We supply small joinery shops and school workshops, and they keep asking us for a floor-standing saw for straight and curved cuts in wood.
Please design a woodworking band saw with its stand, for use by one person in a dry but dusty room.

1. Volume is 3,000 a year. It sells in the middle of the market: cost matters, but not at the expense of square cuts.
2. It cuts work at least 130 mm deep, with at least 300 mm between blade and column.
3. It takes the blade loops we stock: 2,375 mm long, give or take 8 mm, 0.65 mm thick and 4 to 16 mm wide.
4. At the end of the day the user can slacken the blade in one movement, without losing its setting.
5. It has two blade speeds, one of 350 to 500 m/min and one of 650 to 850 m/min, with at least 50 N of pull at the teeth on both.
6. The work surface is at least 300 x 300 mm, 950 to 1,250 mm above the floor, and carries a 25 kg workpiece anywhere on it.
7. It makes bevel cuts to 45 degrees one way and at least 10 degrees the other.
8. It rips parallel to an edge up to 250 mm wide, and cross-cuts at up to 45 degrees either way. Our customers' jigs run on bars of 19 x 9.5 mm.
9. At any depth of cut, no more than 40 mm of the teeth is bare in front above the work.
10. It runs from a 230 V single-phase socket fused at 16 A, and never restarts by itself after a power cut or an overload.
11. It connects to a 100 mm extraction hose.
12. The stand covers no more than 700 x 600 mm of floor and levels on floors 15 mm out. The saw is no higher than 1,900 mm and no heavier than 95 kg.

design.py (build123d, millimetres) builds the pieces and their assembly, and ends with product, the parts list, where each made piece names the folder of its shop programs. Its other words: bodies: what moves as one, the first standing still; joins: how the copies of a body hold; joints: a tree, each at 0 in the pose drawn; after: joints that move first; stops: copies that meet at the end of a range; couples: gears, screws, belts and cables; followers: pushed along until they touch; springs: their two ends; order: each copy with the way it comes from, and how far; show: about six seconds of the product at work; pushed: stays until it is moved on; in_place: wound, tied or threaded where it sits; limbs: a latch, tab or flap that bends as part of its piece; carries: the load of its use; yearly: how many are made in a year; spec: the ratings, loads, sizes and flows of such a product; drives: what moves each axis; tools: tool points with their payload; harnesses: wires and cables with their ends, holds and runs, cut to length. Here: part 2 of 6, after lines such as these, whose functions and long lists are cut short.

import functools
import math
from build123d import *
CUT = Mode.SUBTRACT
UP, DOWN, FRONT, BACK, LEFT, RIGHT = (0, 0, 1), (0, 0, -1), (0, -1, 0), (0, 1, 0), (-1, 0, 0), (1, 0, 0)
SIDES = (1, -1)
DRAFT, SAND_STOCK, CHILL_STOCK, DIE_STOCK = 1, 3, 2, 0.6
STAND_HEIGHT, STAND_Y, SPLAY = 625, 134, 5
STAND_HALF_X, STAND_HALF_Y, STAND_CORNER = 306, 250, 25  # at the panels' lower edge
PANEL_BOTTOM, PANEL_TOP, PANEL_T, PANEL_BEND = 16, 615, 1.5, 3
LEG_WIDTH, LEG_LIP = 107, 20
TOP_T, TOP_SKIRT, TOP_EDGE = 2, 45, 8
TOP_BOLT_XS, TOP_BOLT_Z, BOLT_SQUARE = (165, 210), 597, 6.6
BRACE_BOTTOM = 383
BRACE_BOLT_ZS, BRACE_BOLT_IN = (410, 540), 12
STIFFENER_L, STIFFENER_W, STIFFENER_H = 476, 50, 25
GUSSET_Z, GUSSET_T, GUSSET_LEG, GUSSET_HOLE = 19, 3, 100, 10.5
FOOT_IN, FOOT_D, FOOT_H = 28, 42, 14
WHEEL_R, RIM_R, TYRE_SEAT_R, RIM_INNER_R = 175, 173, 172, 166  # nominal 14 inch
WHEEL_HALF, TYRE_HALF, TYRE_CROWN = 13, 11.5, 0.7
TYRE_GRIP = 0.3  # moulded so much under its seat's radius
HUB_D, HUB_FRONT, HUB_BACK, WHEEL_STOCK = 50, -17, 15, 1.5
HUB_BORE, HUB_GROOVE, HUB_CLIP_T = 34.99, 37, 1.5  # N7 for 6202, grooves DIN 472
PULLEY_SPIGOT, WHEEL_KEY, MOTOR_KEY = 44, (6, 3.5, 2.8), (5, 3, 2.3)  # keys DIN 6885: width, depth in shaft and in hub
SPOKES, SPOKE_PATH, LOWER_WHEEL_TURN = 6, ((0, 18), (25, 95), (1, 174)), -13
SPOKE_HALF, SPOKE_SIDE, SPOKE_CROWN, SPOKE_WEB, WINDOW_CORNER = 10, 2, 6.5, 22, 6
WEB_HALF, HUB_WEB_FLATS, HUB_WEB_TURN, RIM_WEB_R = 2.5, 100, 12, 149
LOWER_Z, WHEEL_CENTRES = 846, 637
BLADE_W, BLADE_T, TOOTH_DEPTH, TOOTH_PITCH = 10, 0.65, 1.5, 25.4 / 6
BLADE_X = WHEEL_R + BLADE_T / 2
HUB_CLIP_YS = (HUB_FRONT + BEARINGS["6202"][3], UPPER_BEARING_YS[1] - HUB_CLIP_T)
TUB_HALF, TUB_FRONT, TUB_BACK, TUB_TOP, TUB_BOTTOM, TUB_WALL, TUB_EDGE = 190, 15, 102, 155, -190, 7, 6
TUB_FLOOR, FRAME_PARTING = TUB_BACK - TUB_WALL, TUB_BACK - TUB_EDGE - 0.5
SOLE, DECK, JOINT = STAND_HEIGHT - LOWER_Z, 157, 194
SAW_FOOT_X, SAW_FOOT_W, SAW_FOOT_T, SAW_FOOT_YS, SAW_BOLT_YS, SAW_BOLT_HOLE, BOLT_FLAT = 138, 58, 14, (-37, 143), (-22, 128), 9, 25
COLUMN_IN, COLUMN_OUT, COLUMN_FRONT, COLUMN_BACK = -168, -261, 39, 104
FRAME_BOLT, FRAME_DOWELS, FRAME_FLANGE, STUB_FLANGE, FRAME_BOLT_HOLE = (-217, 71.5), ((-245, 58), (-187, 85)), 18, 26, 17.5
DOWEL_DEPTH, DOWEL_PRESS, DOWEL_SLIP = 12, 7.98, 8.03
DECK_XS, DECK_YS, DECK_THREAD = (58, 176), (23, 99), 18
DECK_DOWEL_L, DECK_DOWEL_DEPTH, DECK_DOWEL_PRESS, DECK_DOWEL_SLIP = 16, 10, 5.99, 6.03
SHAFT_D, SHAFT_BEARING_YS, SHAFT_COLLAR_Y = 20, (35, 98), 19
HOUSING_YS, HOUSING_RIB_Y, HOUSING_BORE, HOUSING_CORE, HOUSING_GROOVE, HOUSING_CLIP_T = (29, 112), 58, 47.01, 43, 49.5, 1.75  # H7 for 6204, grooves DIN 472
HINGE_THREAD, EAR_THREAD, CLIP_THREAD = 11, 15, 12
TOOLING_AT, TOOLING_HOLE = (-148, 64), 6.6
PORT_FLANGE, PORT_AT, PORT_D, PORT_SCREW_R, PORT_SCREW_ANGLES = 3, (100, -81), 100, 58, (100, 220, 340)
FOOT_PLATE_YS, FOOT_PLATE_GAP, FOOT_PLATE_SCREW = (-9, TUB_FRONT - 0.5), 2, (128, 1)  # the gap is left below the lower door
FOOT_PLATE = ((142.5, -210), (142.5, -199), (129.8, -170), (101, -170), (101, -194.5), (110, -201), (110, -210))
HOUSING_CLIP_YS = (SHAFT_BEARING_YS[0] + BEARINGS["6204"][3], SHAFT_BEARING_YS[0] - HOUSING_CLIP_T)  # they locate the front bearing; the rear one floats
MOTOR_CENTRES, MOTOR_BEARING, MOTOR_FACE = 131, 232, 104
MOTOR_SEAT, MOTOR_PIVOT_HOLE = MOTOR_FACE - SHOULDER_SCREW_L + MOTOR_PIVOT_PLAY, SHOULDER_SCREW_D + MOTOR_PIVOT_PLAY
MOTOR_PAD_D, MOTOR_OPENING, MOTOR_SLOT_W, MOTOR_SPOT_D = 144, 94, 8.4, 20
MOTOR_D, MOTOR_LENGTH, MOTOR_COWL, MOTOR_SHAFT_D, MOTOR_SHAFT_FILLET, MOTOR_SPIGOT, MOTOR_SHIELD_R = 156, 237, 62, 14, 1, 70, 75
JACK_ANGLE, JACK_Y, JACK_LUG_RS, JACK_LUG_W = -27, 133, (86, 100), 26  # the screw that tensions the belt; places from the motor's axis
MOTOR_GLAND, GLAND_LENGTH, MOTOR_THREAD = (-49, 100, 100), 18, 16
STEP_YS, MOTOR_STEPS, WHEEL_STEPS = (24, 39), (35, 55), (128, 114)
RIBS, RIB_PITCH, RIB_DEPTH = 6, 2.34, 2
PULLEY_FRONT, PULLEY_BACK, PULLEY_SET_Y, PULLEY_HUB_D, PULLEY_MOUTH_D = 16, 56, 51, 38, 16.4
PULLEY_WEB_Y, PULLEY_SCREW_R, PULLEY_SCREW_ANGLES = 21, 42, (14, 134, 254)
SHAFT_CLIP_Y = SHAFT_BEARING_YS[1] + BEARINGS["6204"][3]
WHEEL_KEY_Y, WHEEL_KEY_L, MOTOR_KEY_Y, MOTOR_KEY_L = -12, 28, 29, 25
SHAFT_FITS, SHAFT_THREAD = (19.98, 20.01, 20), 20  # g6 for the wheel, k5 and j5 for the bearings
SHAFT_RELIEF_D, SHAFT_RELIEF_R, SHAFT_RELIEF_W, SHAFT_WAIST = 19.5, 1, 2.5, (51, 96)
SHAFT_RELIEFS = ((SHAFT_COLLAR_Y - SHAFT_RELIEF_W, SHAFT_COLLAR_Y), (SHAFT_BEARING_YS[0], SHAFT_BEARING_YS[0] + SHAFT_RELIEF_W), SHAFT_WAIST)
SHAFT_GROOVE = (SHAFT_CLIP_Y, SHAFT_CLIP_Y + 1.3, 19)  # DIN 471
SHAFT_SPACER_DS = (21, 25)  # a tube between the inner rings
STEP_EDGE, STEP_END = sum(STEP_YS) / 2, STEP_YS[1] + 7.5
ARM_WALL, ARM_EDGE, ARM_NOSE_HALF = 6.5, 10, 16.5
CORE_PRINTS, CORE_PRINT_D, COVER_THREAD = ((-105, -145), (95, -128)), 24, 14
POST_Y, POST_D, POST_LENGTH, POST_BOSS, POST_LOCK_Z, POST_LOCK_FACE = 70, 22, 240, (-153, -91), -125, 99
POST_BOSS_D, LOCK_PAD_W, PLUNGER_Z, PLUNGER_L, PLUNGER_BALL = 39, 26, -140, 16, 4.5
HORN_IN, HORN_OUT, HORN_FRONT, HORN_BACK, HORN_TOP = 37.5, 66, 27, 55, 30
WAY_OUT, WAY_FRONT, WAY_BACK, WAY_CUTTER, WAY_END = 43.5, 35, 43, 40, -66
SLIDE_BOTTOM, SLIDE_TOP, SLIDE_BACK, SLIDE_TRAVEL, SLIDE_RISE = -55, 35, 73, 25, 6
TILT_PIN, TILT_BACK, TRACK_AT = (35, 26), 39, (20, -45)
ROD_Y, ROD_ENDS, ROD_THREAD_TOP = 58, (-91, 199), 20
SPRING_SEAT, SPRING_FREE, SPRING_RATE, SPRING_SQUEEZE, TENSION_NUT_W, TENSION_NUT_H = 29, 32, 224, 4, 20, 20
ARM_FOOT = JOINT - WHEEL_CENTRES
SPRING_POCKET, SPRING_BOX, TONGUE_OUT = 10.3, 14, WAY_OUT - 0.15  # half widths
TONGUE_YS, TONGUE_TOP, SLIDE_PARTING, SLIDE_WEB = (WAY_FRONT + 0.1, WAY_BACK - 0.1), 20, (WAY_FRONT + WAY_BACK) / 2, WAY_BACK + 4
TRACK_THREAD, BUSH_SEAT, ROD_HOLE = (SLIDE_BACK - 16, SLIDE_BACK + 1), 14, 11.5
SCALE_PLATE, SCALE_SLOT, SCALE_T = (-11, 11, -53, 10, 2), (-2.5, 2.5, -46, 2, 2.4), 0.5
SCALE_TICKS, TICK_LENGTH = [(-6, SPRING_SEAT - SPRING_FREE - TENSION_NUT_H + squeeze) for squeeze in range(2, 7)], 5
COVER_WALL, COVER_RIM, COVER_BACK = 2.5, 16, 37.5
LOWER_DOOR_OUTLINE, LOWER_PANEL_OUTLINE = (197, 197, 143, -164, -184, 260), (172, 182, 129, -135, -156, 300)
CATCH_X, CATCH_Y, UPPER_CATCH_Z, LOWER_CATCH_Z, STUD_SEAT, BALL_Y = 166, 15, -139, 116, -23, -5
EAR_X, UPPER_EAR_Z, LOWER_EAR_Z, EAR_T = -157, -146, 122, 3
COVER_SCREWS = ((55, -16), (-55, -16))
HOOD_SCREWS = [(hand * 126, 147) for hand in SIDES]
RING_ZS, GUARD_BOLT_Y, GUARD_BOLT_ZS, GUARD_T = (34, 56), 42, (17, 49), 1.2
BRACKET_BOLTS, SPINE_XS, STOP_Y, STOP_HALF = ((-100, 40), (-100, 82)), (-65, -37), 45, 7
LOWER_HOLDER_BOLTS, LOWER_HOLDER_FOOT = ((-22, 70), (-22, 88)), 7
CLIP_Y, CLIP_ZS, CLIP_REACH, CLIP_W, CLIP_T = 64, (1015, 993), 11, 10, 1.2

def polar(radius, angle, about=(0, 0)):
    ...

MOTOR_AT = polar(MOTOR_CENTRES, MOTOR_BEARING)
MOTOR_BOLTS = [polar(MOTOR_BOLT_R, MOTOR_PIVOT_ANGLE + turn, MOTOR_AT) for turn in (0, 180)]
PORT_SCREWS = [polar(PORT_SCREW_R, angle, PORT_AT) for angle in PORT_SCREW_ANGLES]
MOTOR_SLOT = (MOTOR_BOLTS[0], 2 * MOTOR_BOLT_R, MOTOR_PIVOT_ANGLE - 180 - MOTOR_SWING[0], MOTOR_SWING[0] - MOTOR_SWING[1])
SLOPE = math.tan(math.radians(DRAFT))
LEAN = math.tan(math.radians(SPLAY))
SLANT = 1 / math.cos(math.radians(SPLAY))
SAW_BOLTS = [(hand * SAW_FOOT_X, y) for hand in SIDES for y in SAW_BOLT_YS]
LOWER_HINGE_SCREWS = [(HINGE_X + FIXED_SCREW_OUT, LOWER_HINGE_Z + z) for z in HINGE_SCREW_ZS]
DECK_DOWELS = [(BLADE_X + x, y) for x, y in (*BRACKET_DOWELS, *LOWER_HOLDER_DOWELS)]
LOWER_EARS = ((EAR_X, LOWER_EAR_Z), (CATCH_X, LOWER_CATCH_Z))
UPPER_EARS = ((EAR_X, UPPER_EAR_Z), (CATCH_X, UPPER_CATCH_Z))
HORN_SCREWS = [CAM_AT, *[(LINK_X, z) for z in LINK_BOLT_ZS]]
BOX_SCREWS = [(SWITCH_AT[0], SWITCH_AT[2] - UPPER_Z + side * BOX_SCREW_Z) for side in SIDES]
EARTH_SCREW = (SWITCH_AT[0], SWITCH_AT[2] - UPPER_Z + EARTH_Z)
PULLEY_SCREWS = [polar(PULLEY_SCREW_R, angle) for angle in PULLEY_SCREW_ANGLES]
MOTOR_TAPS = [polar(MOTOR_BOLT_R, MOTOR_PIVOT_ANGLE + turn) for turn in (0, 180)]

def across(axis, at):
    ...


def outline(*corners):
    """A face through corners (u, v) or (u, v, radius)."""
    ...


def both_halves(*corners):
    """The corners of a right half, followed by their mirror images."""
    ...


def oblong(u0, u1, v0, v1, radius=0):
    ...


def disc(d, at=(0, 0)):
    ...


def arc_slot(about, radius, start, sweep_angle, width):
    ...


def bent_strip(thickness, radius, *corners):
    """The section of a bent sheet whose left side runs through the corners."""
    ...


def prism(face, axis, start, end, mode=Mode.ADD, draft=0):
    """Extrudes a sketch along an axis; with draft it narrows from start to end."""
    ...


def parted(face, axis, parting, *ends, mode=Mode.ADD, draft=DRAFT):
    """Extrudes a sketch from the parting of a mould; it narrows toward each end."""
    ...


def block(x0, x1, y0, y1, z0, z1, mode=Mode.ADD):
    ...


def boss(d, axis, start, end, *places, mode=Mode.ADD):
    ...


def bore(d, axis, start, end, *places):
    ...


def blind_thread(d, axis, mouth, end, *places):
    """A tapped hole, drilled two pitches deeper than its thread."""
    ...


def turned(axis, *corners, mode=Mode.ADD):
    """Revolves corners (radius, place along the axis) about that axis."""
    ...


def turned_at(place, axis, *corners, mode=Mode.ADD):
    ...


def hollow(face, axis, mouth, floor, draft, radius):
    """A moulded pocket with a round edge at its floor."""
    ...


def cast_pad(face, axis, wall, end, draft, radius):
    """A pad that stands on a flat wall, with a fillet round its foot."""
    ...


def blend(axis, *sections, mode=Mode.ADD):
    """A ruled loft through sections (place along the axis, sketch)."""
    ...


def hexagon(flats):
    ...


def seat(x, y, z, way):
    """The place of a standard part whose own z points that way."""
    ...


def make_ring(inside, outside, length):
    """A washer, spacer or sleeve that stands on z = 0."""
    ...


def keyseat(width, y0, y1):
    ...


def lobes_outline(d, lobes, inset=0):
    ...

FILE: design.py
def lobed_grip(d, lobes, hub_d, hub_h, rim_h, crown, edge):
    """A hand knob along z, its hub standing on z = 0, hollow underneath."""
    top = hub_h + rim_h
    for inset, mode in ((0, Mode.ADD), (2.5, CUT)):
        with BuildPart(mode=Mode.PRIVATE) as cap:
            prism(lobes_outline(d, lobes, inset), "z", hub_h, top + crown, draft=1.5)
            turned("z", (0, hub_h), (d / 2 + 0.5, hub_h), (d / 2 + 0.5, top - inset, edge + 2 * inset), (d / 5, top + crown - inset, d / 4), (0, top + crown - inset), mode=Mode.INTERSECT)
        add(cap.part, mode=mode)
    prism(disc(hub_d + 0.5), "z", top + crown - 1, 0, draft=DRAFT)


# Stand

def stand_half(z, inset=0):
    """Half width and half depth of the stand at a height, a sheet thickness inset."""
    lost = (z - PANEL_BOTTOM) * LEAN + inset * SLANT
    return STAND_HALF_X - lost, STAND_HALF_Y - lost


def splayed(low, high, section):
    """A block whose sides lean; section gives its ends (x0, x1, y0, y1) at a height."""
    foot, head = section(low), section(high)
    for axis, k, mode in (("y", 0, Mode.ADD), ("x", 2, Mode.INTERSECT)):
        prism(outline((foot[k], low), (foot[k + 1], low), (head[k + 1], high), (head[k], high)), axis, -STAND_HEIGHT, STAND_HEIGHT, mode)


def slanted_edges(shape):
    return shape.edges().filter_by(lambda edge: abs(edge.tangent_at(0.5).Z) > 0.9)


def top_bolt_seats(side):
    return [seat(hand * x, side * stand_half(TOP_BOLT_Z, -TOP_T)[1], TOP_BOLT_Z, (0, side, LEAN)) for hand in SIDES for x in TOP_BOLT_XS]


def brace_bolt_seats(hand):
    return [seat(hand * (stand_half(z, PANEL_T)[0] - LEG_WIDTH), side * (stand_half(z)[1] - BRACE_BOLT_IN), z, (-hand, 0, -LEAN)) for side in SIDES for z in BRACE_BOLT_ZS]


TOP_BOLT_SEATS = top_bolt_seats(-1) + top_bolt_seats(1)
BRACE_BOLT_SEATS = brace_bolt_seats(1) + brace_bolt_seats(-1)
FOOT_PLACES = [Pos(hand * (STAND_HALF_X - FOOT_IN), STAND_Y + side * (STAND_HALF_Y - FOOT_IN)) * Rot(0, 0, turn) for hand, side, turn in ((1, 1, 0), (1, -1, -90), (-1, -1, 180), (-1, 1, 90))]


def side_panel_body(inset):
    def section(z):
        x, y = stand_half(z, inset)
        return stand_half(z, -inset)[0] - LEG_WIDTH, x, -y, y

    with BuildPart() as body:
        splayed(PANEL_BOTTOM, PANEL_TOP, section)
        fillet(slanted_edges(body).sort_by(Axis.X)[-2:], STAND_CORNER - inset)
        fillet(slanted_edges(body).sort_by(Axis.X)[:2], PANEL_BEND - inset)
    return body.part


def between_lips(z):
    x, y = stand_half(z)
    return z, oblong(LEG_WIDTH - x - 10, x - LEG_WIDTH + 10, LEG_LIP - y, y - LEG_LIP)


def make_stand_side():
    with BuildPart() as panel:
        add(side_panel_body(0))
        add(side_panel_body(PANEL_T), mode=CUT)
        blend("z", between_lips(0), between_lips(STAND_HEIGHT), mode=CUT)
        with Locations(*TOP_BOLT_SEATS):
            Box(BOLT_SQUARE + 1, BOLT_SQUARE + 0.2, 12, mode=CUT)
        with Locations(*BRACE_BOLT_SEATS):
            Cylinder(3.5, 12, mode=CUT)
    return panel.part


def brace_body(inset):
    def section(z):
        x, y = stand_half(z, inset)
        return LEG_WIDTH - x, x - LEG_WIDTH, -y, 0

    with BuildPart() as body:
        splayed(BRACE_BOTTOM, PANEL_TOP, section)
        fillet(slanted_edges(body).sort_by(Axis.Y)[:2], PANEL_BEND - inset)
    return body.part


def make_stand_brace():
    with BuildPart() as brace:
        add(brace_body(0))
        add(brace_body(PANEL_T), mode=CUT)
        blend("z", between_lips(0), between_lips(STAND_HEIGHT), mode=CUT)
        with Locations(*BRACE_BOLT_SEATS):
            Cylinder(3.5, 12, mode=CUT)
    return brace.part


def stand_top_body(inset, skirt=TOP_SKIRT):
    def section(z):
        x, y = stand_half(z, inset - TOP_T)
        return -x, x, -y, y

    with BuildPart() as body:
        splayed(STAND_HEIGHT - skirt, STAND_HEIGHT - inset, section)
        fillet(slanted_edges(body), STAND_CORNER + TOP_T - inset)
        fillet(body.faces().sort_by(Axis.Z)[-1].edges(), TOP_EDGE - inset)
    return body.part


def make_stand_top():
    with BuildPart() as top:
        add(stand_top_body(0))
        add(stand_top_body(TOP_T), mode=CUT)
        with Locations(*TOP_BOLT_SEATS):
            Box(BOLT_SQUARE, BOLT_SQUARE, 12, mode=CUT)
        bore(SAW_BOLT_HOLE, "z", STAND_HEIGHT - TOP_T, STAND_HEIGHT, *[(x, y - STAND_Y) for x, y in SAW_BOLTS])
    return top.part


def make_stand_stiffener():
    """A channel under the top that takes the saw's rear bolts; its back lies on z = 0"""
    with BuildPart() as stiffener:
        prism(bent_strip(TOP_T, TOP_T, *both_halves((-STIFFENER_W / 2, -STIFFENER_H), (-STIFFENER_W / 2, 0))), "x", -STIFFENER_L / 2, STIFFENER_L / 2)
        bore(SAW_BOLT_HOLE + 1, "z", -TOP_T, 0, *[(hand * SAW_FOOT_X, 0) for hand in SIDES])
    return stiffener.part


GUSSET_WALL = stand_half(GUSSET_Z + GUSSET_T, PANEL_T)[0] - STAND_HALF_X + FOOT_IN
GUSSET_CORNERS = [(GUSSET_WALL - u, GUSSET_WALL - v, r) for u, v, r in ((0, 0, STAND_CORNER - 1), (GUSSET_LEG, 0, 2), (GUSSET_LEG, 6, 2), (6, GUSSET_LEG, 2), (0, GUSSET_LEG, 2))]


def make_foot_gusset():
    with BuildPart() as gusset:
        prism(outline(*GUSSET_CORNERS), "z", 0, GUSSET_T)
        bore(GUSSET_HOLE, "z", 0, GUSSET_T)
    return gusset.part


def make_foot_pad():
    with BuildPart() as pad:
        turned("z", (0, 0), (FOOT_D / 2 - 1, 0, 3), (FOOT_D / 2, FOOT_H, 2), (12, FOOT_H), (12, FOOT_H - 3), (0, FOOT_H - 3))
    return pad.part


def make_foot_stud():
    with BuildPart() as stud:
        boss(24, "z", -3, 0)
        boss(10, "z", 0, 55)
    return stud.part


# Frame

CLIP_SEATS = [seat(COLUMN_OUT + (FRAME_PARTING - CLIP_Y) * SLOPE, CLIP_Y, z - LOWER_Z - CLIP_REACH, (*polar(1, 180 + DRAFT), 0)) for z in CLIP_ZS]
JACK_TURN = Pos(MOTOR_AT[0], 0, MOTOR_AT[1]) * Rot(0, -JACK_ANGLE, 0)
JACK_SEAT = JACK_TURN * seat(JACK_LUG_RS[0], JACK_Y, 0, LEFT)


def saw_foot_top(y):
    """Height of the foot's cast top, which falls toward the front with the draft."""
    return SOLE + SAW_FOOT_T + 4 - (FRAME_PARTING - y) * SLOPE


FOOT_PLATE_SEATS = [seat(hand * FOOT_PLATE_SCREW[0], FOOT_PLATE_SCREW[1], saw_foot_top(FOOT_PLATE_SCREW[1]), (0, *polar(1, 90 + DRAFT))) for hand in SIDES]


def wheel_room():
    """The hollow of the lower frame, round the deck and the seats of hinge, column guard, hood and door catch."""
    inner, roof, low = TUB_HALF - TUB_WALL, TUB_TOP - TUB_WALL, TUB_BOTTOM + TUB_WALL
    legs = both_halves((inner, -107, 83), (126.5, -160, 30), (146, SOLE + 17, 7), (113, SOLE + 17, 7), (96, low, 25))
    hinge_seats = [corner for x, z in LOWER_HINGE_SCREWS[:2] for corner in ((-inner, z - 16, 7), (x + 8.5, z, 6), (-inner, z + 16, 7))]
    guard_seat = [(-inner, LOWER_EAR_Z - 8, 7), (EAR_X + 8, LOWER_EAR_Z - 8, 7), (EAR_X + 8, LOWER_EAR_Z + 8, 7), (EAR_X - 17, LOWER_EAR_Z + 8, 7), (EAR_X - 17, roof, 7)]
    hood_x, hood_z = HOOD_SCREWS[1]
    hood_seat = [(hood_x - 16, roof, 7), (hood_x, hood_z - 8.5, 6), (hood_x + 16, roof, 7)]
    deck = [(DECK_XS[0] - 6, roof, 10), (DECK_XS[0] + 6, DECK - 16, 10), (inner, DECK - 16, 7)]
    catch_seat = [(inner, LOWER_CATCH_Z + 8, 7), (CATCH_X - 8, LOWER_CATCH_Z + 8, 7), (CATCH_X - 8, LOWER_CATCH_Z - 8, 7), (inner, LOWER_CATCH_Z - 8, 7)]
    with BuildPart() as room:
        prism(outline(*legs, *hinge_seats, *guard_seat, *hood_seat, *deck, *catch_seat), "y", TUB_FRONT, TUB_FLOOR, draft=DRAFT)
        fillet(room.faces().sort_by(Axis.Y)[-1].edges(), 4)
    return room.part


def bearing_housing():
    """The boss of the lower shaft with its two ribs, as it stands on the floor of the wheel room."""
    with BuildPart() as housing:
        for angle, reach in ((143, 192), (270, 183)):
            with BuildPart(mode=Mode.PRIVATE) as rib:
                prism(outline(*both_halves((2, HOUSING_RIB_Y - 8), (3, TUB_FLOOR, 3), (8, TUB_FLOOR), (8, FRAME_PARTING))), "y", -25, -reach)
                prism(outline((-25, 0), (-25, HOUSING_RIB_Y), (-reach, TUB_FLOOR - 18), (-reach, 0)), "x", -8, 8, CUT)
            add(rib.part.rotate(Axis.X, -90).rotate(Axis.Y, 90 - angle))
        front = HOUSING_YS[0] - SAND_STOCK
        turned("y", (0, front), (31, front), (33, TUB_FLOOR, 4), (40, TUB_FLOOR), (40, FRAME_PARTING), (0, FRAME_PARTING))
    return housing.part


@functools.cache
def lower_frame_casting():
    """Grey iron, parted at the floor of the wheel room, with stock on the faces that are machined."""
    rear, joint_top = HOUSING_YS[1] + SAND_STOCK, JOINT + SAND_STOCK
    with BuildPart() as casting:
        parted(outline(*both_halves((92, TUB_BOTTOM, 25), (112, SOLE + 9), (159, SOLE + 9), (135, -162, 24), (TUB_HALF, -110, 90), (TUB_HALF, TUB_TOP, 10))), "y", FRAME_PARTING, TUB_FRONT, TUB_BACK)
        fillet(casting.faces().sort_by(Axis.Y)[-1].edges().filter_by(lambda edge: edge.center().Z > SOLE + 12), TUB_EDGE)
        # stub of the column, and the deck for the trunnion bracket and the lower guide
        parted(outline((COLUMN_OUT, joint_top), (COLUMN_OUT, 100, 40), (-184, 10), (-140, 10), (-140, TUB_TOP - 3), (COLUMN_IN, TUB_TOP + 6, 20), (COLUMN_IN, joint_top)), "y", FRAME_PARTING, COLUMN_FRONT, COLUMN_BACK)
        parted(oblong(*DECK_XS, DECK - 8, DECK + SAND_STOCK), "y", FRAME_PARTING, *DECK_YS)
        for hand in SIDES:
            x, top = hand * SAW_FOOT_X, SOLE + SAW_FOOT_T
            parted(Pos(x, 0) * outline(*both_halves((SAW_FOOT_W / 2, SOLE - 4.5), (SAW_FOOT_W / 2, top + 4, 7))), "y", FRAME_PARTING, *SAW_FOOT_YS)
            with BuildPart():  # gusset
                parted(outline(*[(hand * u, top + v) for u, v in ((157.5, -3), (142, 29), (133, 29), (148.5, -3))]), "y", FRAME_PARTING, *SAW_FOOT_YS)
                prism(outline((-11, top - 1), (-11, top + 1), (TUB_FRONT - 3, top + 5, 16), (TUB_FRONT + 1, top + 26), (TUB_BACK - 5, top + 26), (TUB_BACK + 3, top + 6, 12), (117, top + 2), (117, top - 1)), "x", x - 30, x + 30, Mode.INTERSECT)
            for end, rise in zip(SAW_FOOT_YS, (5.5, 4)):
                prism(oblong(x - 12 - rise, x + 12 + rise, SOLE - 12, SOLE + rise, rise - 1), "y", end, FRAME_PARTING, CUT, DRAFT)
        add(wheel_room(), mode=CUT)
        add(bearing_housing())
        turned("y", (0, FRAME_PARTING), (38, FRAME_PARTING), (38, TUB_BACK), (33, TUB_BACK, 3), (32.5, rear), (0, rear))
        for end, d in ((HOUSING_YS[0] - SAND_STOCK, HOUSING_CORE), (rear, HOUSING_CORE - 2)):
            prism(disc(d), "y", end, FRAME_PARTING, CUT, 2)
        # lug for the jack screw
        cast_pad(Pos(MOTOR_AT) * Rot(0, 0, JACK_ANGLE) * oblong(*JACK_LUG_RS, -JACK_LUG_W / 2, JACK_LUG_W / 2, 4), "y", TUB_BACK, SAW_FOOT_YS[1], DRAFT, 4)
        # motor pad, the seats of its screws, and the dust outlet
        cast_pad(disc(MOTOR_PAD_D, MOTOR_AT), "y", TUB_BACK, MOTOR_FACE + SAND_STOCK, 2, 2)
        for pad in (disc(25, MOTOR_BOLTS[0]), arc_slot(*MOTOR_SLOT, 25)):
            prism(pad, "y", FRAME_PARTING, MOTOR_SEAT - 2, draft=5)
        prism(disc(MOTOR_OPENING, MOTOR_AT), "y", MOTOR_FACE + SAND_STOCK, TUB_FLOOR, CUT, 2)
        prism(disc(PORT_D - 6, PORT_AT), "y", TUB_BACK, TUB_FLOOR, CUT, 2)
    return casting.part


def stub_pocket():
    return outline((COLUMN_OUT + 10, JOINT - STUB_FLANGE, 6), (COLUMN_OUT + 10, 103, 30), (-191, 32, 6), (-191, JOINT - STUB_FLANGE, 6))


def stub_core():
    """Hollows the column's stub from the rear"""
    with BuildPart() as core:
        prism(stub_pocket(), "y", COLUMN_BACK, COLUMN_FRONT + TUB_WALL, draft=DRAFT)
        fillet(core.faces().sort_by(Axis.Y)[0].edges(), 4)
    return core.part


def make_lower_frame():
    """The origin lies on the lower wheel's axis in the blade's plane."""
    front, rear = HOUSING_YS
    with BuildPart() as frame:
        add(lower_frame_casting())
        add(stub_core(), mode=CUT)
        # soles, with flats for the washers
        block(-TUB_HALF, TUB_HALF, *SAW_FOOT_YS, SOLE - 5, SOLE, CUT)
        for end, way in zip(SAW_FOOT_YS, SIDES):
            block(-TUB_HALF, TUB_HALF, end, end + way * BOLT_FLAT, SOLE + SAW_FOOT_T, SOLE + SAW_FOOT_T + 5, CUT)
        bore(SAW_BOLT_HOLE, "z", SOLE, SOLE + SAW_FOOT_T, *SAW_BOLTS)
        # housing seat 6204
        bore(70, "y", front - SAND_STOCK, front)
        bore(70, "y", rear, rear + SAND_STOCK)
        bore(HOUSING_BORE, "y", front, rear)
        for y in HOUSING_CLIP_YS:
            bore(HOUSING_GROOVE, "y", y - 0.05, y + HOUSING_CLIP_T + 0.05)
        # the motor swings about its lower screw
        with Locations(JACK_SEAT):
            Hole(4, JACK_LUG_RS[1] - JACK_LUG_RS[0])
        bore(MOTOR_PAD_D, "y", MOTOR_FACE, MOTOR_FACE + SAND_STOCK, MOTOR_AT)
        for spot in (disc(MOTOR_SPOT_D, MOTOR_BOLTS[0]), arc_slot(*MOTOR_SLOT, MOTOR_SPOT_D)):
            prism(spot, "y", MOTOR_SEAT - SAND_STOCK, MOTOR_SEAT, CUT)
        bore(MOTOR_PIVOT_HOLE, "y", MOTOR_SEAT, MOTOR_FACE, MOTOR_BOLTS[0])
        prism(arc_slot(*MOTOR_SLOT, MOTOR_SLOT_W), "y", MOTOR_SEAT, MOTOR_FACE, CUT)
        # dust port, tooling hole, hinge, column guard, door catch, hood, cord clips and foot plates
        bore(5, "y", TUB_FLOOR - 3, TUB_BACK, *PORT_SCREWS)
        bore(TOOLING_HOLE, "y", TUB_FLOOR, COLUMN_BACK, TOOLING_AT)
        blind_thread(4, "y", TUB_FRONT, TUB_FRONT + HINGE_THREAD, *LOWER_HINGE_SCREWS)
        blind_thread(5, "y", TUB_FRONT, TUB_FRONT + EAR_THREAD, *LOWER_EARS, *HOOD_SCREWS)
        with Locations(*CLIP_SEATS):
            Hole(2.5, CLIP_THREAD)
        with Locations(*FOOT_PLATE_SEATS):
            Hole(2.5, SAW_FOOT_T)  # through to the groove in the sole
        # deck and joint face
        block(*DECK_XS, TUB_FRONT, TUB_BACK, DECK, DECK + SAND_STOCK, CUT)
        for d, places in ((8, BRACKET_BOLTS), (6, LOWER_HOLDER_BOLTS)):
            bore(d, "z", DECK - DECK_THREAD, DECK, *[(BLADE_X + x, y) for x, y in places])
        bore(DECK_DOWEL_PRESS, "z", DECK - DECK_DOWEL_DEPTH, DECK, *DECK_DOWELS)
        block(COLUMN_OUT - SAND_STOCK, COLUMN_IN, COLUMN_FRONT, COLUMN_BACK, JOINT, JOINT + SAND_STOCK, CUT)
        bore(16, "z", JOINT - STUB_FLANGE - 2, JOINT, FRAME_BOLT)
        bore(DOWEL_PRESS, "z", JOINT - DOWEL_DEPTH, JOINT, *FRAME_DOWELS)
    return frame.part


def arm_body(inset):
    """Column and arm in one sweep; it narrows toward the guide post."""
    foot, nose = (ARM_FOOT + FRAME_FLANGE, 145) if inset else (ARM_FOOT - SAND_STOCK, BLADE_X)
    under = lambda x: -150 - (BLADE_X - x) * 0.15 + inset
    front, back = COLUMN_FRONT + inset, COLUMN_BACK - inset
    with BuildPart() as body:
        parted(outline((COLUMN_IN - inset, foot), (COLUMN_IN - inset, under(COLUMN_IN - inset), 20 + inset), (nose, under(nose)), (nose, -95 - inset), (-92 + 0.3 * inset, -91 - inset, 120 - inset),
                       (-258 + inset, -189 - 0.6 * inset, 65 - inset), (COLUMN_OUT + inset, foot)), "y", POST_Y, front - 1, back + 1, draft=0 if inset else DRAFT)
        prism(outline((-300, back), (COLUMN_IN, back, 900), (200, POST_Y + ARM_NOSE_HALF - inset), (200, POST_Y - ARM_NOSE_HALF + inset), (COLUMN_IN, front, 900), (-300, front)), "z", foot - 1, 0, Mode.INTERSECT)
        ends = lambda edge: edge.bounding_box().max.Z < foot + 1 or edge.bounding_box().min.X > nose - 1 or abs(edge.center().Y - POST_Y) < 1
        sides = body.faces().filter_by(lambda face: abs(face.normal_at().Y) < 0.05)
        fillet([edge for face in sides for edge in face.edges() if abs(edge.tangent_at(0.5).Y) < 0.5 and not ends(edge)], ARM_EDGE - inset)
    return body.part


def arm_prints():
    """The core is held through the spanner window and two holes in the front"""
    with BuildPart() as prints:
        parted(oblong(COLUMN_OUT - 30, COLUMN_OUT + 20, ARM_FOOT + FRAME_FLANGE + 0.5, ARM_FOOT + 101), "y", POST_Y, COLUMN_FRONT, COLUMN_BACK, draft=1.5)
        prism(oblong(FRAME_BOLT[1] - 19, FRAME_BOLT[1] + 19, ARM_FOOT + FRAME_FLANGE, ARM_FOOT + 101.5, 10), "x", COLUMN_OUT - 31, COLUMN_OUT + 21, Mode.INTERSECT)
        for place in CORE_PRINTS:
            prism(disc(CORE_PRINT_D, place), "y", POST_Y, 20, draft=2)
    return prints.solids()


@functools.cache
def arm_core():
    """The hollow of column and arm"""
    with BuildPart() as core:
        add(arm_body(ARM_WALL))
        prism(oblong(-HORN_IN - 14, HORN_IN + 14, -119, 0, 38), "y", 0, 120, CUT)
        add(arm_prints())
        boss(20, "y", 30, 58, UPPER_EARS[0], mode=CUT)
        for place in (*BOX_SCREWS, EARTH_SCREW):
            prism(disc(22, place), "y", COLUMN_FRONT + ARM_WALL, COLUMN_FRONT + 10, CUT, 45)
    return core.part


@functools.cache
def upper_arm_casting():
    """Grey iron, parted through the guide post, with stock on the faces that are machined."""
    low, high = POST_BOSS
    with BuildPart() as post_boss:
        prism(disc(POST_BOSS_D, (BLADE_X, POST_Y)), "z", low - 10, high + SAND_STOCK)
        prism(Pos(BLADE_X, 0) * keyseat(LOCK_PAD_W, PLUNGER_Z - LOCK_PAD_W / 2 + 1, POST_LOCK_Z + LOCK_PAD_W / 2), "y", POST_Y, POST_LOCK_FACE, draft=3)
        fillet(post_boss.edges(Select.NEW), 3)
        fillet(post_boss.faces().sort_by(Axis.Y)[-1].edges(), 2)
        prism(outline(*[(POST_Y + y, z) for y, z in ((0, low - SAND_STOCK), (30, low - 2), (30, high + 2), (0, high + SAND_STOCK), (-30, high + 2), (-30, low - 2))]), "x", 0, 2 * BLADE_X, Mode.INTERSECT)
    with BuildPart() as saddle:
        blend("z", (-108, outline((-116, 45, 10), (114, 53, 10), (114, 89.5, 12), (-116, 99.5, 12))), (-32, outline((-64.5, 40, 2), (64.5, 40, 2), (65, HORN_BACK - 0.5, 3), (-65, HORN_BACK - 0.5, 3))))
    body, gap = arm_body(0), lambda grow, radius: oblong(-HORN_IN - grow, HORN_IN + grow, -110 - grow / 2, 80, radius)
    with BuildPart() as casting:
        add(body)
        # horns that guide the wheel slide
        add(saddle.part)
        fillet(new_edges(body, saddle.part, combined=casting.part), 15)
        with BuildPart() as horns:
            prism(oblong(-HORN_OUT, HORN_OUT, -86, HORN_TOP, 3), "y", HORN_BACK, HORN_FRONT, draft=DRAFT)
            fillet(horns.faces().sort_by(Axis.Y)[0].edges(), 2)
        blend("y", (0, gap(1.5, 29)), (POST_Y, gap(0, 29)), (105, gap(7, 38)), mode=CUT)
        add(post_boss.part)
        for place in UPPER_EARS:
            prism(disc(17, place), "y", 60, COVER_BACK, draft=2)
    return casting.part


def way_outline(half, end, top):
    """A way or tongue ends in the round of its cutter."""
    r = WAY_CUTTER / 2
    return outline(*both_halves((half, end - r, r), (half, top)))


def make_upper_arm():
    """The origin lies on the upper wheel's axis in the blade's plane."""
    low, high = POST_BOSS
    with BuildPart() as arm:
        add(upper_arm_casting())
        add(arm_core(), mode=CUT)
        prism(way_outline(WAY_OUT, WAY_END, HORN_TOP), "y", WAY_FRONT, WAY_BACK, CUT)
        bore(8, "y", HORN_FRONT, HORN_BACK, *HORN_SCREWS)
        blind_thread(5, "y", HORN_FRONT, HORN_FRONT + COVER_THREAD, *COVER_SCREWS)
        blind_thread(5, "y", COVER_BACK, COVER_BACK + COVER_THREAD, *UPPER_EARS)
        bore(5, "y", COLUMN_FRONT, COLUMN_FRONT + 10, *BOX_SCREWS)
        bore(4, "y", COLUMN_FRONT, COLUMN_FRONT + 10, EARTH_SCREW)
        # guide post, its lock and its plunger
        bore(50, "z", low - SAND_STOCK, low, (BLADE_X + 4, POST_Y))
        bore(40, "z", high, high + SAND_STOCK, (BLADE_X, POST_Y))
        bore(POST_D, "z", low, high, (BLADE_X, POST_Y))
        bore(8, "y", POST_Y, POST_LOCK_FACE, (BLADE_X, POST_LOCK_Z), (BLADE_X, PLUNGER_Z))
        # joint face
        block(COLUMN_OUT - 1, COLUMN_IN + 1, COLUMN_FRONT, COLUMN_BACK, ARM_FOOT - SAND_STOCK, ARM_FOOT, CUT)
        bore(FRAME_BOLT_HOLE, "z", ARM_FOOT, ARM_FOOT + FRAME_FLANGE, FRAME_BOLT)
        bore(DOWEL_SLIP, "z", ARM_FOOT, ARM_FOOT + DOWEL_DEPTH, *FRAME_DOWELS)
    return arm.part


def make_right_foot_plate():
    """Closes the frame's hollow foot below the lower door; the origin lies on the lower wheel's axis"""
    (front, back), (half, crown, corner, *_) = FOOT_PLATE_YS, LOWER_DOOR_OUTLINE
    with BuildPart() as plate:
        prism(bent_strip(GUARD_T, GUARD_T, (back, -170), (back, saw_foot_top(back)), (front, saw_foot_top(front))), "x", 95, 150)
        prism(outline(*FOOT_PLATE), "y", front - 1, back + 1, Mode.INTERSECT)
        prism(disc(2 * (corner + FOOT_PLATE_GAP), (half - corner, corner - crown)), "y", front - 1, back + 1, CUT)  # follows the door's round corner
        with Locations(FOOT_PLATE_SEATS[0]):
            Cylinder(5.5 / 2, 4 * GUARD_T, mode=CUT)
    return plate.part


def make_left_foot_plate():
    with BuildPart() as plate:
        add(make_right_foot_plate())
        mirror(about=Plane.YZ, mode=Mode.REPLACE)
    return plate.part


def make_dust_port():
    """Spigot for a 100 hose, with a grille."""
    r = PORT_D / 2
    with BuildPart() as port:
        turned("y", (0, 0), (r + 15, 0), (r + 14.95, PORT_FLANGE), (r, PORT_FLANGE, 1), (r - 0.7, 42, 0.8), (r - 2.7, 42), (r - 3.2, PORT_FLANGE, 1), (0, PORT_FLANGE))
        bore(24, "y", 0, PORT_FLANGE, (0, 0), *[polar(31, 60 * k + 15) for k in range(6)])
        bore(9, "y", 0, PORT_FLANGE, *[polar(40, 60 * k + 45) for k in range(6)])
        bore(5.5, "y", 0, PORT_FLANGE, *[polar(PORT_SCREW_R, angle) for angle in PORT_SCREW_ANGLES])
        draft(port.faces().filter_by(GeomType.CYLINDER), Plane.ZX, 2)
    return port.part


# Wheels, blade and drive

@functools.cache
def wheel_casting():
    """Gravity die cast, parted in the blade's plane, with stock on rim and hub."""
    front, back, edge, hub = HUB_FRONT - WHEEL_STOCK, HUB_BACK + WHEEL_STOCK, WHEEL_HALF + WHEEL_STOCK, HUB_D / 2
    half_rim = [(RIM_INNER_R, WEB_HALF, 3), (RIM_INNER_R + 2, edge), (RIM_R + WHEEL_STOCK, edge)]
    with BuildPart() as spoke:
        with BuildLine(Plane.XZ) as path:
            ThreePointArc(*SPOKE_PATH)
        with BuildSketch(Plane(origin=path.line @ 0, x_dir=(0, 1, 0), z_dir=path.line % 0)):
            with BuildLine():
                for way in SIDES:
                    crown = ThreePointArc((way * SPOKE_SIDE, way * SPOKE_HALF), (way * SPOKE_CROWN, 0), (way * SPOKE_SIDE, -way * SPOKE_HALF))
                    Line(crown @ 1, -(crown @ 0))
            make_face()
        sweep()
        boss(2 * (RIM_INNER_R + 3), "y", -edge, edge, mode=Mode.INTERSECT)
    with BuildSketch() as windows:
        Circle(RIM_WEB_R)
        add(Rot(0, 0, HUB_WEB_TURN) * hexagon(HUB_WEB_FLATS), mode=CUT)
        with PolarLocations(0, SPOKES):
            SlotArc(Plane.XZ.to_local_coords(path.edge()), SPOKE_WEB, mode=CUT)
        fillet(windows.vertices(), WINDOW_CORNER)
    with BuildPart() as wheel:
        turned("y", (0, front), (hub - 4, front), (hub - 0.5, HUB_FRONT + 2), (hub, -WEB_HALF, 3), *[(r, -y, *radius) for r, y, *radius in half_rim], (RIM_R + WHEEL_STOCK + 0.6, 0),
               *reversed(half_rim), (hub, WEB_HALF, 3), (hub - 0.5, back), (0, back))
        for window in windows.faces():
            for side in SIDES:
                prism(window, "y", side * WEB_HALF, 0, CUT, 5)
        add([spoke.part.rotate(Axis.Y, 360 * k / SPOKES) for k in range(SPOKES)])
    return wheel.part


def upper_wheel_casting():
    with BuildPart() as wheel:
        add(wheel_casting())
        prism(disc(HUB_BORE - 2 * WHEEL_STOCK), "y", HUB_FRONT - WHEEL_STOCK, HUB_BACK + WHEEL_STOCK, CUT, 2)
    return wheel.part


def lower_wheel_casting():
    """With a spigot and three bosses for the pulley"""
    with BuildPart() as wheel:
        add(wheel_casting())
        prism(disc(PULLEY_SPIGOT + 2 * WHEEL_STOCK), "y", HUB_BACK, SHAFT_COLLAR_Y + WHEEL_STOCK, draft=2)
        for place in PULLEY_SCREWS:
            prism(disc(15, place), "y", 1, HUB_BACK + WHEEL_STOCK, draft=3)
        prism(disc(SHAFT_D - WHEEL_STOCK), "y", HUB_FRONT - WHEEL_STOCK, SHAFT_COLLAR_Y + WHEEL_STOCK, CUT, 2)
    return wheel.part


def turned_rim():
    """The tyre's seat between two flanges, and the hub's face."""
    half = [(RIM_INNER_R, WHEEL_HALF + 3), (RIM_INNER_R, WHEEL_HALF), (RIM_R, WHEEL_HALF), (RIM_R, TYRE_HALF), (TYRE_SEAT_R, TYRE_HALF)]
    turned("y", (RIM_R + 4, WHEEL_HALF + 3), *half, *[(r, -y) for r, y in reversed(half)], (RIM_R + 4, -WHEEL_HALF - 3), mode=CUT)
    bore(HUB_D, "y", HUB_FRONT - WHEEL_STOCK, HUB_FRONT)


def keyed_bore(d, key, start, end):
    width, _, depth = key
    bore(d, "y", start, end)
    block(-width / 2, width / 2, start, end, 0, d / 2 + depth, CUT)

def make_upper_wheel():
    with BuildPart() as wheel:
        add(upper_wheel_casting())
        turned_rim()
        bore(HUB_D, "y", HUB_BACK, HUB_BACK + WHEEL_STOCK)
        bore(HUB_BORE, "y", HUB_FRONT, HUB_BACK)  # housing seat 6202
        for y in HUB_CLIP_YS:
            bore(HUB_GROOVE, "y", y - 0.05, y + HUB_CLIP_T + 0.05)
    return wheel.part


def make_lower_wheel():
    spigot, end = PULLEY_SPIGOT / 2 - 0.02, SHAFT_COLLAR_Y + WHEEL_STOCK
    with BuildPart() as wheel:
        add(lower_wheel_casting())
        turned_rim()
        turned("y", (0, end), (0, SHAFT_COLLAR_Y), (spigot, SHAFT_COLLAR_Y), (spigot, HUB_BACK), (55, HUB_BACK), (55, end), mode=CUT)
        bore(6, "y", -10, HUB_BACK, *PULLEY_SCREWS)
        keyed_bore(SHAFT_D, WHEEL_KEY, HUB_FRONT, SHAFT_COLLAR_Y)  # keyed hub 20
    return wheel.part


def make_tyre():
    """A crowned ring that is stretched on between the rim's flanges."""
    with BuildPart() as tyre:
        with BuildSketch():
            with BuildLine():
                crown = ThreePointArc((WHEEL_R - TYRE_CROWN, -TYRE_HALF), (WHEEL_R, 0), (WHEEL_R - TYRE_CROWN, TYRE_HALF))
                Polyline(crown @ 1, (TYRE_SEAT_R - TYRE_GRIP, TYRE_HALF), (TYRE_SEAT_R - TYRE_GRIP, -TYRE_HALF), crown @ 0)
            make_face()
        revolve(axis=Axis.Y)
    return tyre.part


def make_blade():
    """Six hook teeth an inch; the origin lies midway between the wheels."""
    reach, tip = WHEEL_CENTRES / 2, -BLADE_W / 2
    straight, curved = round(WHEEL_CENTRES / TOOTH_PITCH), round(math.pi * BLADE_X / TOOTH_PITCH)
    with BuildPart() as gullet:
        prism(outline((tip - 0.1, 0.3), (tip + TOOTH_DEPTH, 4), (tip - 0.1, 3.7)), "x", BLADE_X - 2, BLADE_X + 2)
    places = [Pos(0, 0, WHEEL_CENTRES * k / straight - reach) for k in range(straight)] + [Pos(0, 0, reach) * Rot(0, -180 * k / curved, 0) for k in range(curved)]
    with BuildPart() as blade:
        with BuildSketch(Plane.XZ):
            SlotCenterToCenter(WHEEL_CENTRES, 2 * (WHEEL_R + BLADE_T), rotation=90)
            SlotCenterToCenter(WHEEL_CENTRES, 2 * WHEEL_R, rotation=90, mode=CUT)
        extrude(amount=BLADE_W / 2, both=True)
        add([Rot(0, half, 0) * place * gullet.part for half in (0, 180) for place in places], mode=CUT, clean=False)
    return blade.part


def make_lower_shaft():
    """Keyed shaft 20 and shaft seats 6204; the reliefs are rounded against fatigue"""
    r, nose, end, root, waist = SHAFT_D / 2, HUB_FRONT + 1, SHAFT_CLIP_Y + 5, SHAFT_RELIEF_D / 2, sum(SHAFT_WAIST) / 2
    hub, front, rear = (d / 2 for d in SHAFT_FITS)
    with BuildPart() as shaft:
        turned("y", (0, nose), (r - 1, nose), (hub, nose + 1), (hub, SHAFT_COLLAR_Y), (13, SHAFT_COLLAR_Y), (13, SHAFT_BEARING_YS[0]), (front, SHAFT_BEARING_YS[0]), (front, waist), (rear, waist),
               (rear, end - 1), (r - 1, end), (0, end))
        for start, stop in SHAFT_RELIEFS:
            turned("y", (root, start, SHAFT_RELIEF_R), (r + 2, start), (r + 2, stop), (root, stop, SHAFT_RELIEF_R), mode=CUT)
        start, stop, d = SHAFT_GROOVE
        turned("y", (d / 2, start), (r + 2, start), (r + 2, stop), (d / 2, stop), mode=CUT)
        prism(keyseat(WHEEL_KEY[0], WHEEL_KEY_Y, WHEEL_KEY_Y + WHEEL_KEY_L), "z", r - WHEEL_KEY[1], r, CUT)
        blind_thread(8, "y", nose, nose + SHAFT_THREAD)
    return shaft.part


def make_shaft_spacer():
    return make_ring(*SHAFT_SPACER_DS, SHAFT_BEARING_YS[1] - HOUSING_CLIP_YS[0])


def rib_places(middle):
    return [middle + (k - (RIBS - 1) / 2) * RIB_PITCH for k in range(RIBS)]


def rib_width(depth):
    return RIB_PITCH - 0.4 - 2 * depth * math.tan(math.radians(20))


def ribbed(d, middle, depth=RIB_DEPTH):
    """Corners (radius, y) of the 40 degree PJ grooves on one step."""
    mouth, root = rib_width(0) / 2, rib_width(depth) / 2
    return [corner for y in rib_places(middle) for corner in ((d / 2, y - mouth), (d / 2 - depth, y - root), (d / 2 - depth, y + root), (d / 2, y + mouth))]


def pulley_hollow(end):
    """Corners of the wheel pulley's cast inside, from its mouth."""
    r = WHEEL_STEPS[1] / 2 - 7
    return (r + (end - PULLEY_WEB_Y) / 20, end), (r, PULLEY_WEB_Y, 2.5)


def make_wheel_pulley():
    slow, fast = WHEEL_STEPS
    with BuildPart() as pulley:
        turned("y", (PULLEY_SPIGOT / 2, HUB_BACK), (slow / 2 - 0.5, HUB_BACK), (slow / 2, HUB_BACK + 0.5), *ribbed(slow, STEP_YS[0]), (slow / 2, STEP_EDGE), (fast / 2, STEP_EDGE), *ribbed(fast, STEP_YS[1]),
               (fast / 2, STEP_END - 0.5), (fast / 2 - 0.5, STEP_END), *pulley_hollow(STEP_END), (PULLEY_SPIGOT / 2, PULLEY_WEB_Y))
        bore(6.6, "y", HUB_BACK, PULLEY_WEB_Y, *PULLEY_SCREWS)
    return pulley.part


def make_motor_pulley():
    slow, fast = MOTOR_STEPS
    hub = PULLEY_HUB_D / 2
    with BuildPart() as pulley:
        turned("y", (0, PULLEY_FRONT), (slow / 2 - 0.5, PULLEY_FRONT), (slow / 2, PULLEY_FRONT + 0.5), *ribbed(slow, STEP_YS[0]), (slow / 2, STEP_EDGE), (fast / 2, STEP_EDGE), *ribbed(fast, STEP_YS[1]),
               (fast / 2, STEP_END), (hub, STEP_END), (hub, PULLEY_BACK - 0.5), (hub - 0.5, PULLEY_BACK), (PULLEY_MOUTH_D / 2, PULLEY_BACK), (0, PULLEY_BACK - PULLEY_MOUTH_D / 2))
        keyed_bore(MOTOR_SHAFT_D, MOTOR_KEY, PULLEY_FRONT, PULLEY_BACK)  # keyed hub 14
        bore(6, "z", 0, hub, (0, PULLEY_SET_Y))
    return pulley.part


def make_belt():
    """On the slow steps; the origin lies on the wheel's axis and the motor toward -x."""
    large, small = WHEEL_STEPS[0] / 2, MOTOR_STEPS[0] / 2
    lean = math.degrees(math.asin((large - small) / MOTOR_CENTRES))
    run = math.sqrt(MOTOR_CENTRES ** 2 - (large - small) ** 2)

    def section(r, x, angle):
        ribs = ribbed(2 * r, STEP_YS[0], RIB_DEPTH - 0.3)
        return Pos(x, 0, 0) * Rot(0, -angle, 0) * outline(*ribs, (r + 1.6, ribs[-1][1]), (r + 1.6, ribs[0][1]))

    with BuildPart() as belt:
        revolve(section(large, 0, 90 + lean), Axis.Y, 180 + 2 * lean)
        for side in SIDES:
            way = polar(1, side * (180 + lean))
            extrude(section(large, 0, side * (90 + lean)), run, dir=(way[0], 0, way[1]))
        revolve(section(small, -MOTOR_CENTRES, -90 - lean), Axis((-MOTOR_CENTRES, 0, 0), BACK), 180 - 2 * lean)
    return belt.part


def make_motor_case():
    """Frame 80 with a face flange at y = 0; the capacitor lies in the terminal box"""
    r, end = MOTOR_D / 2, MOTOR_LENGTH - MOTOR_COWL
    with BuildPart() as case:
        turned("y", (0, -3), (MOTOR_SPIGOT / 2, -3), (MOTOR_SPIGOT / 2, 0), (70, 0), (70, 16), (MOTOR_SHIELD_R, 20, 3), (MOTOR_SHIELD_R, 48), (r - 10, 48), (r - 10, end - 8), (r - 1, end - 8),
               (r - 1, end + 8), (0, end + 8))
        with BuildSketch(across("y", end - 8)):
            with PolarLocations(r - 7, 30):
                Rectangle(14, 2.5)
        extrude(amount=end - 56)
        x, y, z = MOTOR_GLAND
        prism(oblong(x, -x, y - 49, y + 49, 6), "z", 55, z + 16)
        prism(oblong(x - 2, 2 - x, y - 51, y + 51, 8), "z", z + 16, z + 24)
        boss(20, "x", x - GLAND_LENGTH, x, (y, z))
        bore(20.2, "y", -3, end + 8)
        bore(8, "y", 0, MOTOR_THREAD, *MOTOR_TAPS)
    return case.part


def make_motor_cowl():
    r, start = MOTOR_D / 2, MOTOR_LENGTH - MOTOR_COWL
    with BuildPart() as cowl:
        turned("y", (r - 1, start), (r, start), (r, MOTOR_LENGTH, 12), (0, MOTOR_LENGTH), (0, MOTOR_LENGTH - 1), (r - 1, MOTOR_LENGTH - 1, 11))
        with BuildSketch(across("y", MOTOR_LENGTH)):
            with PolarLocations(42, 20):
                SlotOverall(38, 5)
        extrude(amount=1, mode=CUT)
    return cowl.part


def make_motor_shaft():
    r, nose, shoulder, fan = MOTOR_SHAFT_D / 2, PULLEY_FRONT - MOTOR_FACE, PULLEY_BACK - MOTOR_FACE, MOTOR_LENGTH - 28
    with BuildPart() as shaft:
        turned("y", (0, nose + 8), (2.5, nose + 8), (2.5, nose), (r - 0.7, nose), (r, nose + 0.7), (r, shoulder, MOTOR_SHAFT_FILLET), (10, shoulder), (10, fan + 13), (0, fan + 13))
        prism(keyseat(MOTOR_KEY[0], MOTOR_KEY_Y - MOTOR_FACE, MOTOR_KEY_Y + MOTOR_KEY_L - MOTOR_FACE), "z", r - MOTOR_KEY[1], r, CUT)
        with BuildSketch(across("y", fan)):
            with PolarLocations(35, 7):
                Rectangle(56, 2.5)
        extrude(amount=12, both=True)
    return shaft.part


# Tension and tracking; the origin of slide, bracket and axle lies on the upper wheel's axis

def wheel_slide_casting():
    """A hat section, open to the front, parted through its tongues."""
    side, top, floor = HORN_IN - 0.1, SLIDE_TOP + 2 * DIE_STOCK, ROD_Y + SPRING_POCKET
    with BuildPart() as casting:
        parted(oblong(-side, side, SLIDE_BOTTOM - 0.5, top, 2), "y", SLIDE_PARTING, HORN_FRONT + 1, SLIDE_BACK, draft=1.3)
        prism(outline(*both_halves((SPRING_BOX, SLIDE_BACK, 2.5), (SPRING_BOX + 0.8, SLIDE_WEB, 2), (WAY_OUT, SLIDE_WEB), (WAY_OUT, 0))), "z", SLIDE_BOTTOM - 1, top, Mode.INTERSECT)
        parted(way_outline(TONGUE_OUT + DIE_STOCK, WAY_END + SLIDE_TRAVEL, TONGUE_TOP) & oblong(-50, 50, SLIDE_BOTTOM + 2, top), "y", SLIDE_PARTING, TONGUE_YS[0] - DIE_STOCK, TONGUE_YS[1] + DIE_STOCK, draft=2)
        turned_at(TRACK_AT, "y", (0, WAY_BACK), (9.5, WAY_BACK), (8.7, TRACK_THREAD[1], 1), (0, TRACK_THREAD[1]))
        # rooms for the tilt bracket and for the spring
        hollow(outline(*both_halves((33.5, SLIDE_BOTTOM - 5), (33.5, 10, 4), (30.7, 16, 4), (30.7, top + 5))), "y", HORN_FRONT + 1, WAY_BACK, 2.5, 1.5)
        hollow(oblong(-SPRING_POCKET - 0.9, SPRING_POCKET + 0.9, SLIDE_BOTTOM + 4, SPRING_SEAT - 0.4, 4), "y", WAY_BACK, floor, 2, 0.8)
        prism(oblong(*SCALE_SLOT), "y", SLIDE_BACK, floor, CUT, 4)
        prism(disc(11, TRACK_AT), "y", WAY_BACK, TRACK_THREAD[0], CUT, 3)
        prism(disc(6.4, TRACK_AT), "y", *reversed(TRACK_THREAD), CUT, 2.5)
    return casting.part


def spring_seat():
    return oblong(-SPRING_POCKET - 1, SPRING_POCKET + 1, SPRING_SEAT - 12, SPRING_SEAT, 4.2)


def make_wheel_slide():
    with BuildPart() as slide:
        add(wheel_slide_casting())
        with BuildPart(mode=Mode.INTERSECT):  # milled tongues and top
            block(-HORN_IN, HORN_IN, 0, TRACK_THREAD[1], SLIDE_BOTTOM - 1, SLIDE_TOP)
            prism(way_outline(TONGUE_OUT, WAY_END + SLIDE_TRAVEL, SLIDE_TOP), "y", *TONGUE_YS)
        prism(spring_seat(), "y", WAY_BACK, ROD_Y + SPRING_POCKET, CUT)
        bore(BUSH_SEAT, "z", SPRING_SEAT, SLIDE_TOP, (0, ROD_Y))
        bore(ROD_HOLE, "z", SLIDE_BOTTOM - 1, 0, (0, ROD_Y))
        bore(8, "y", *TRACK_THREAD, TRACK_AT)
        bore(DOWEL_PRESS, "x", -WAY_OUT, WAY_OUT, TILT_PIN)
    return slide.part


def make_tension_scale():
    with BuildPart() as plate:
        prism(oblong(*SCALE_PLATE), "y", 0, SCALE_T)
        prism(oblong(*SCALE_SLOT), "y", 0, SCALE_T, CUT)
        with Locations(*[(x, SCALE_T, z) for x, z in SCALE_TICKS]):
            Box(TICK_LENGTH, 0.4, 0.3, mode=CUT)
    return plate.part
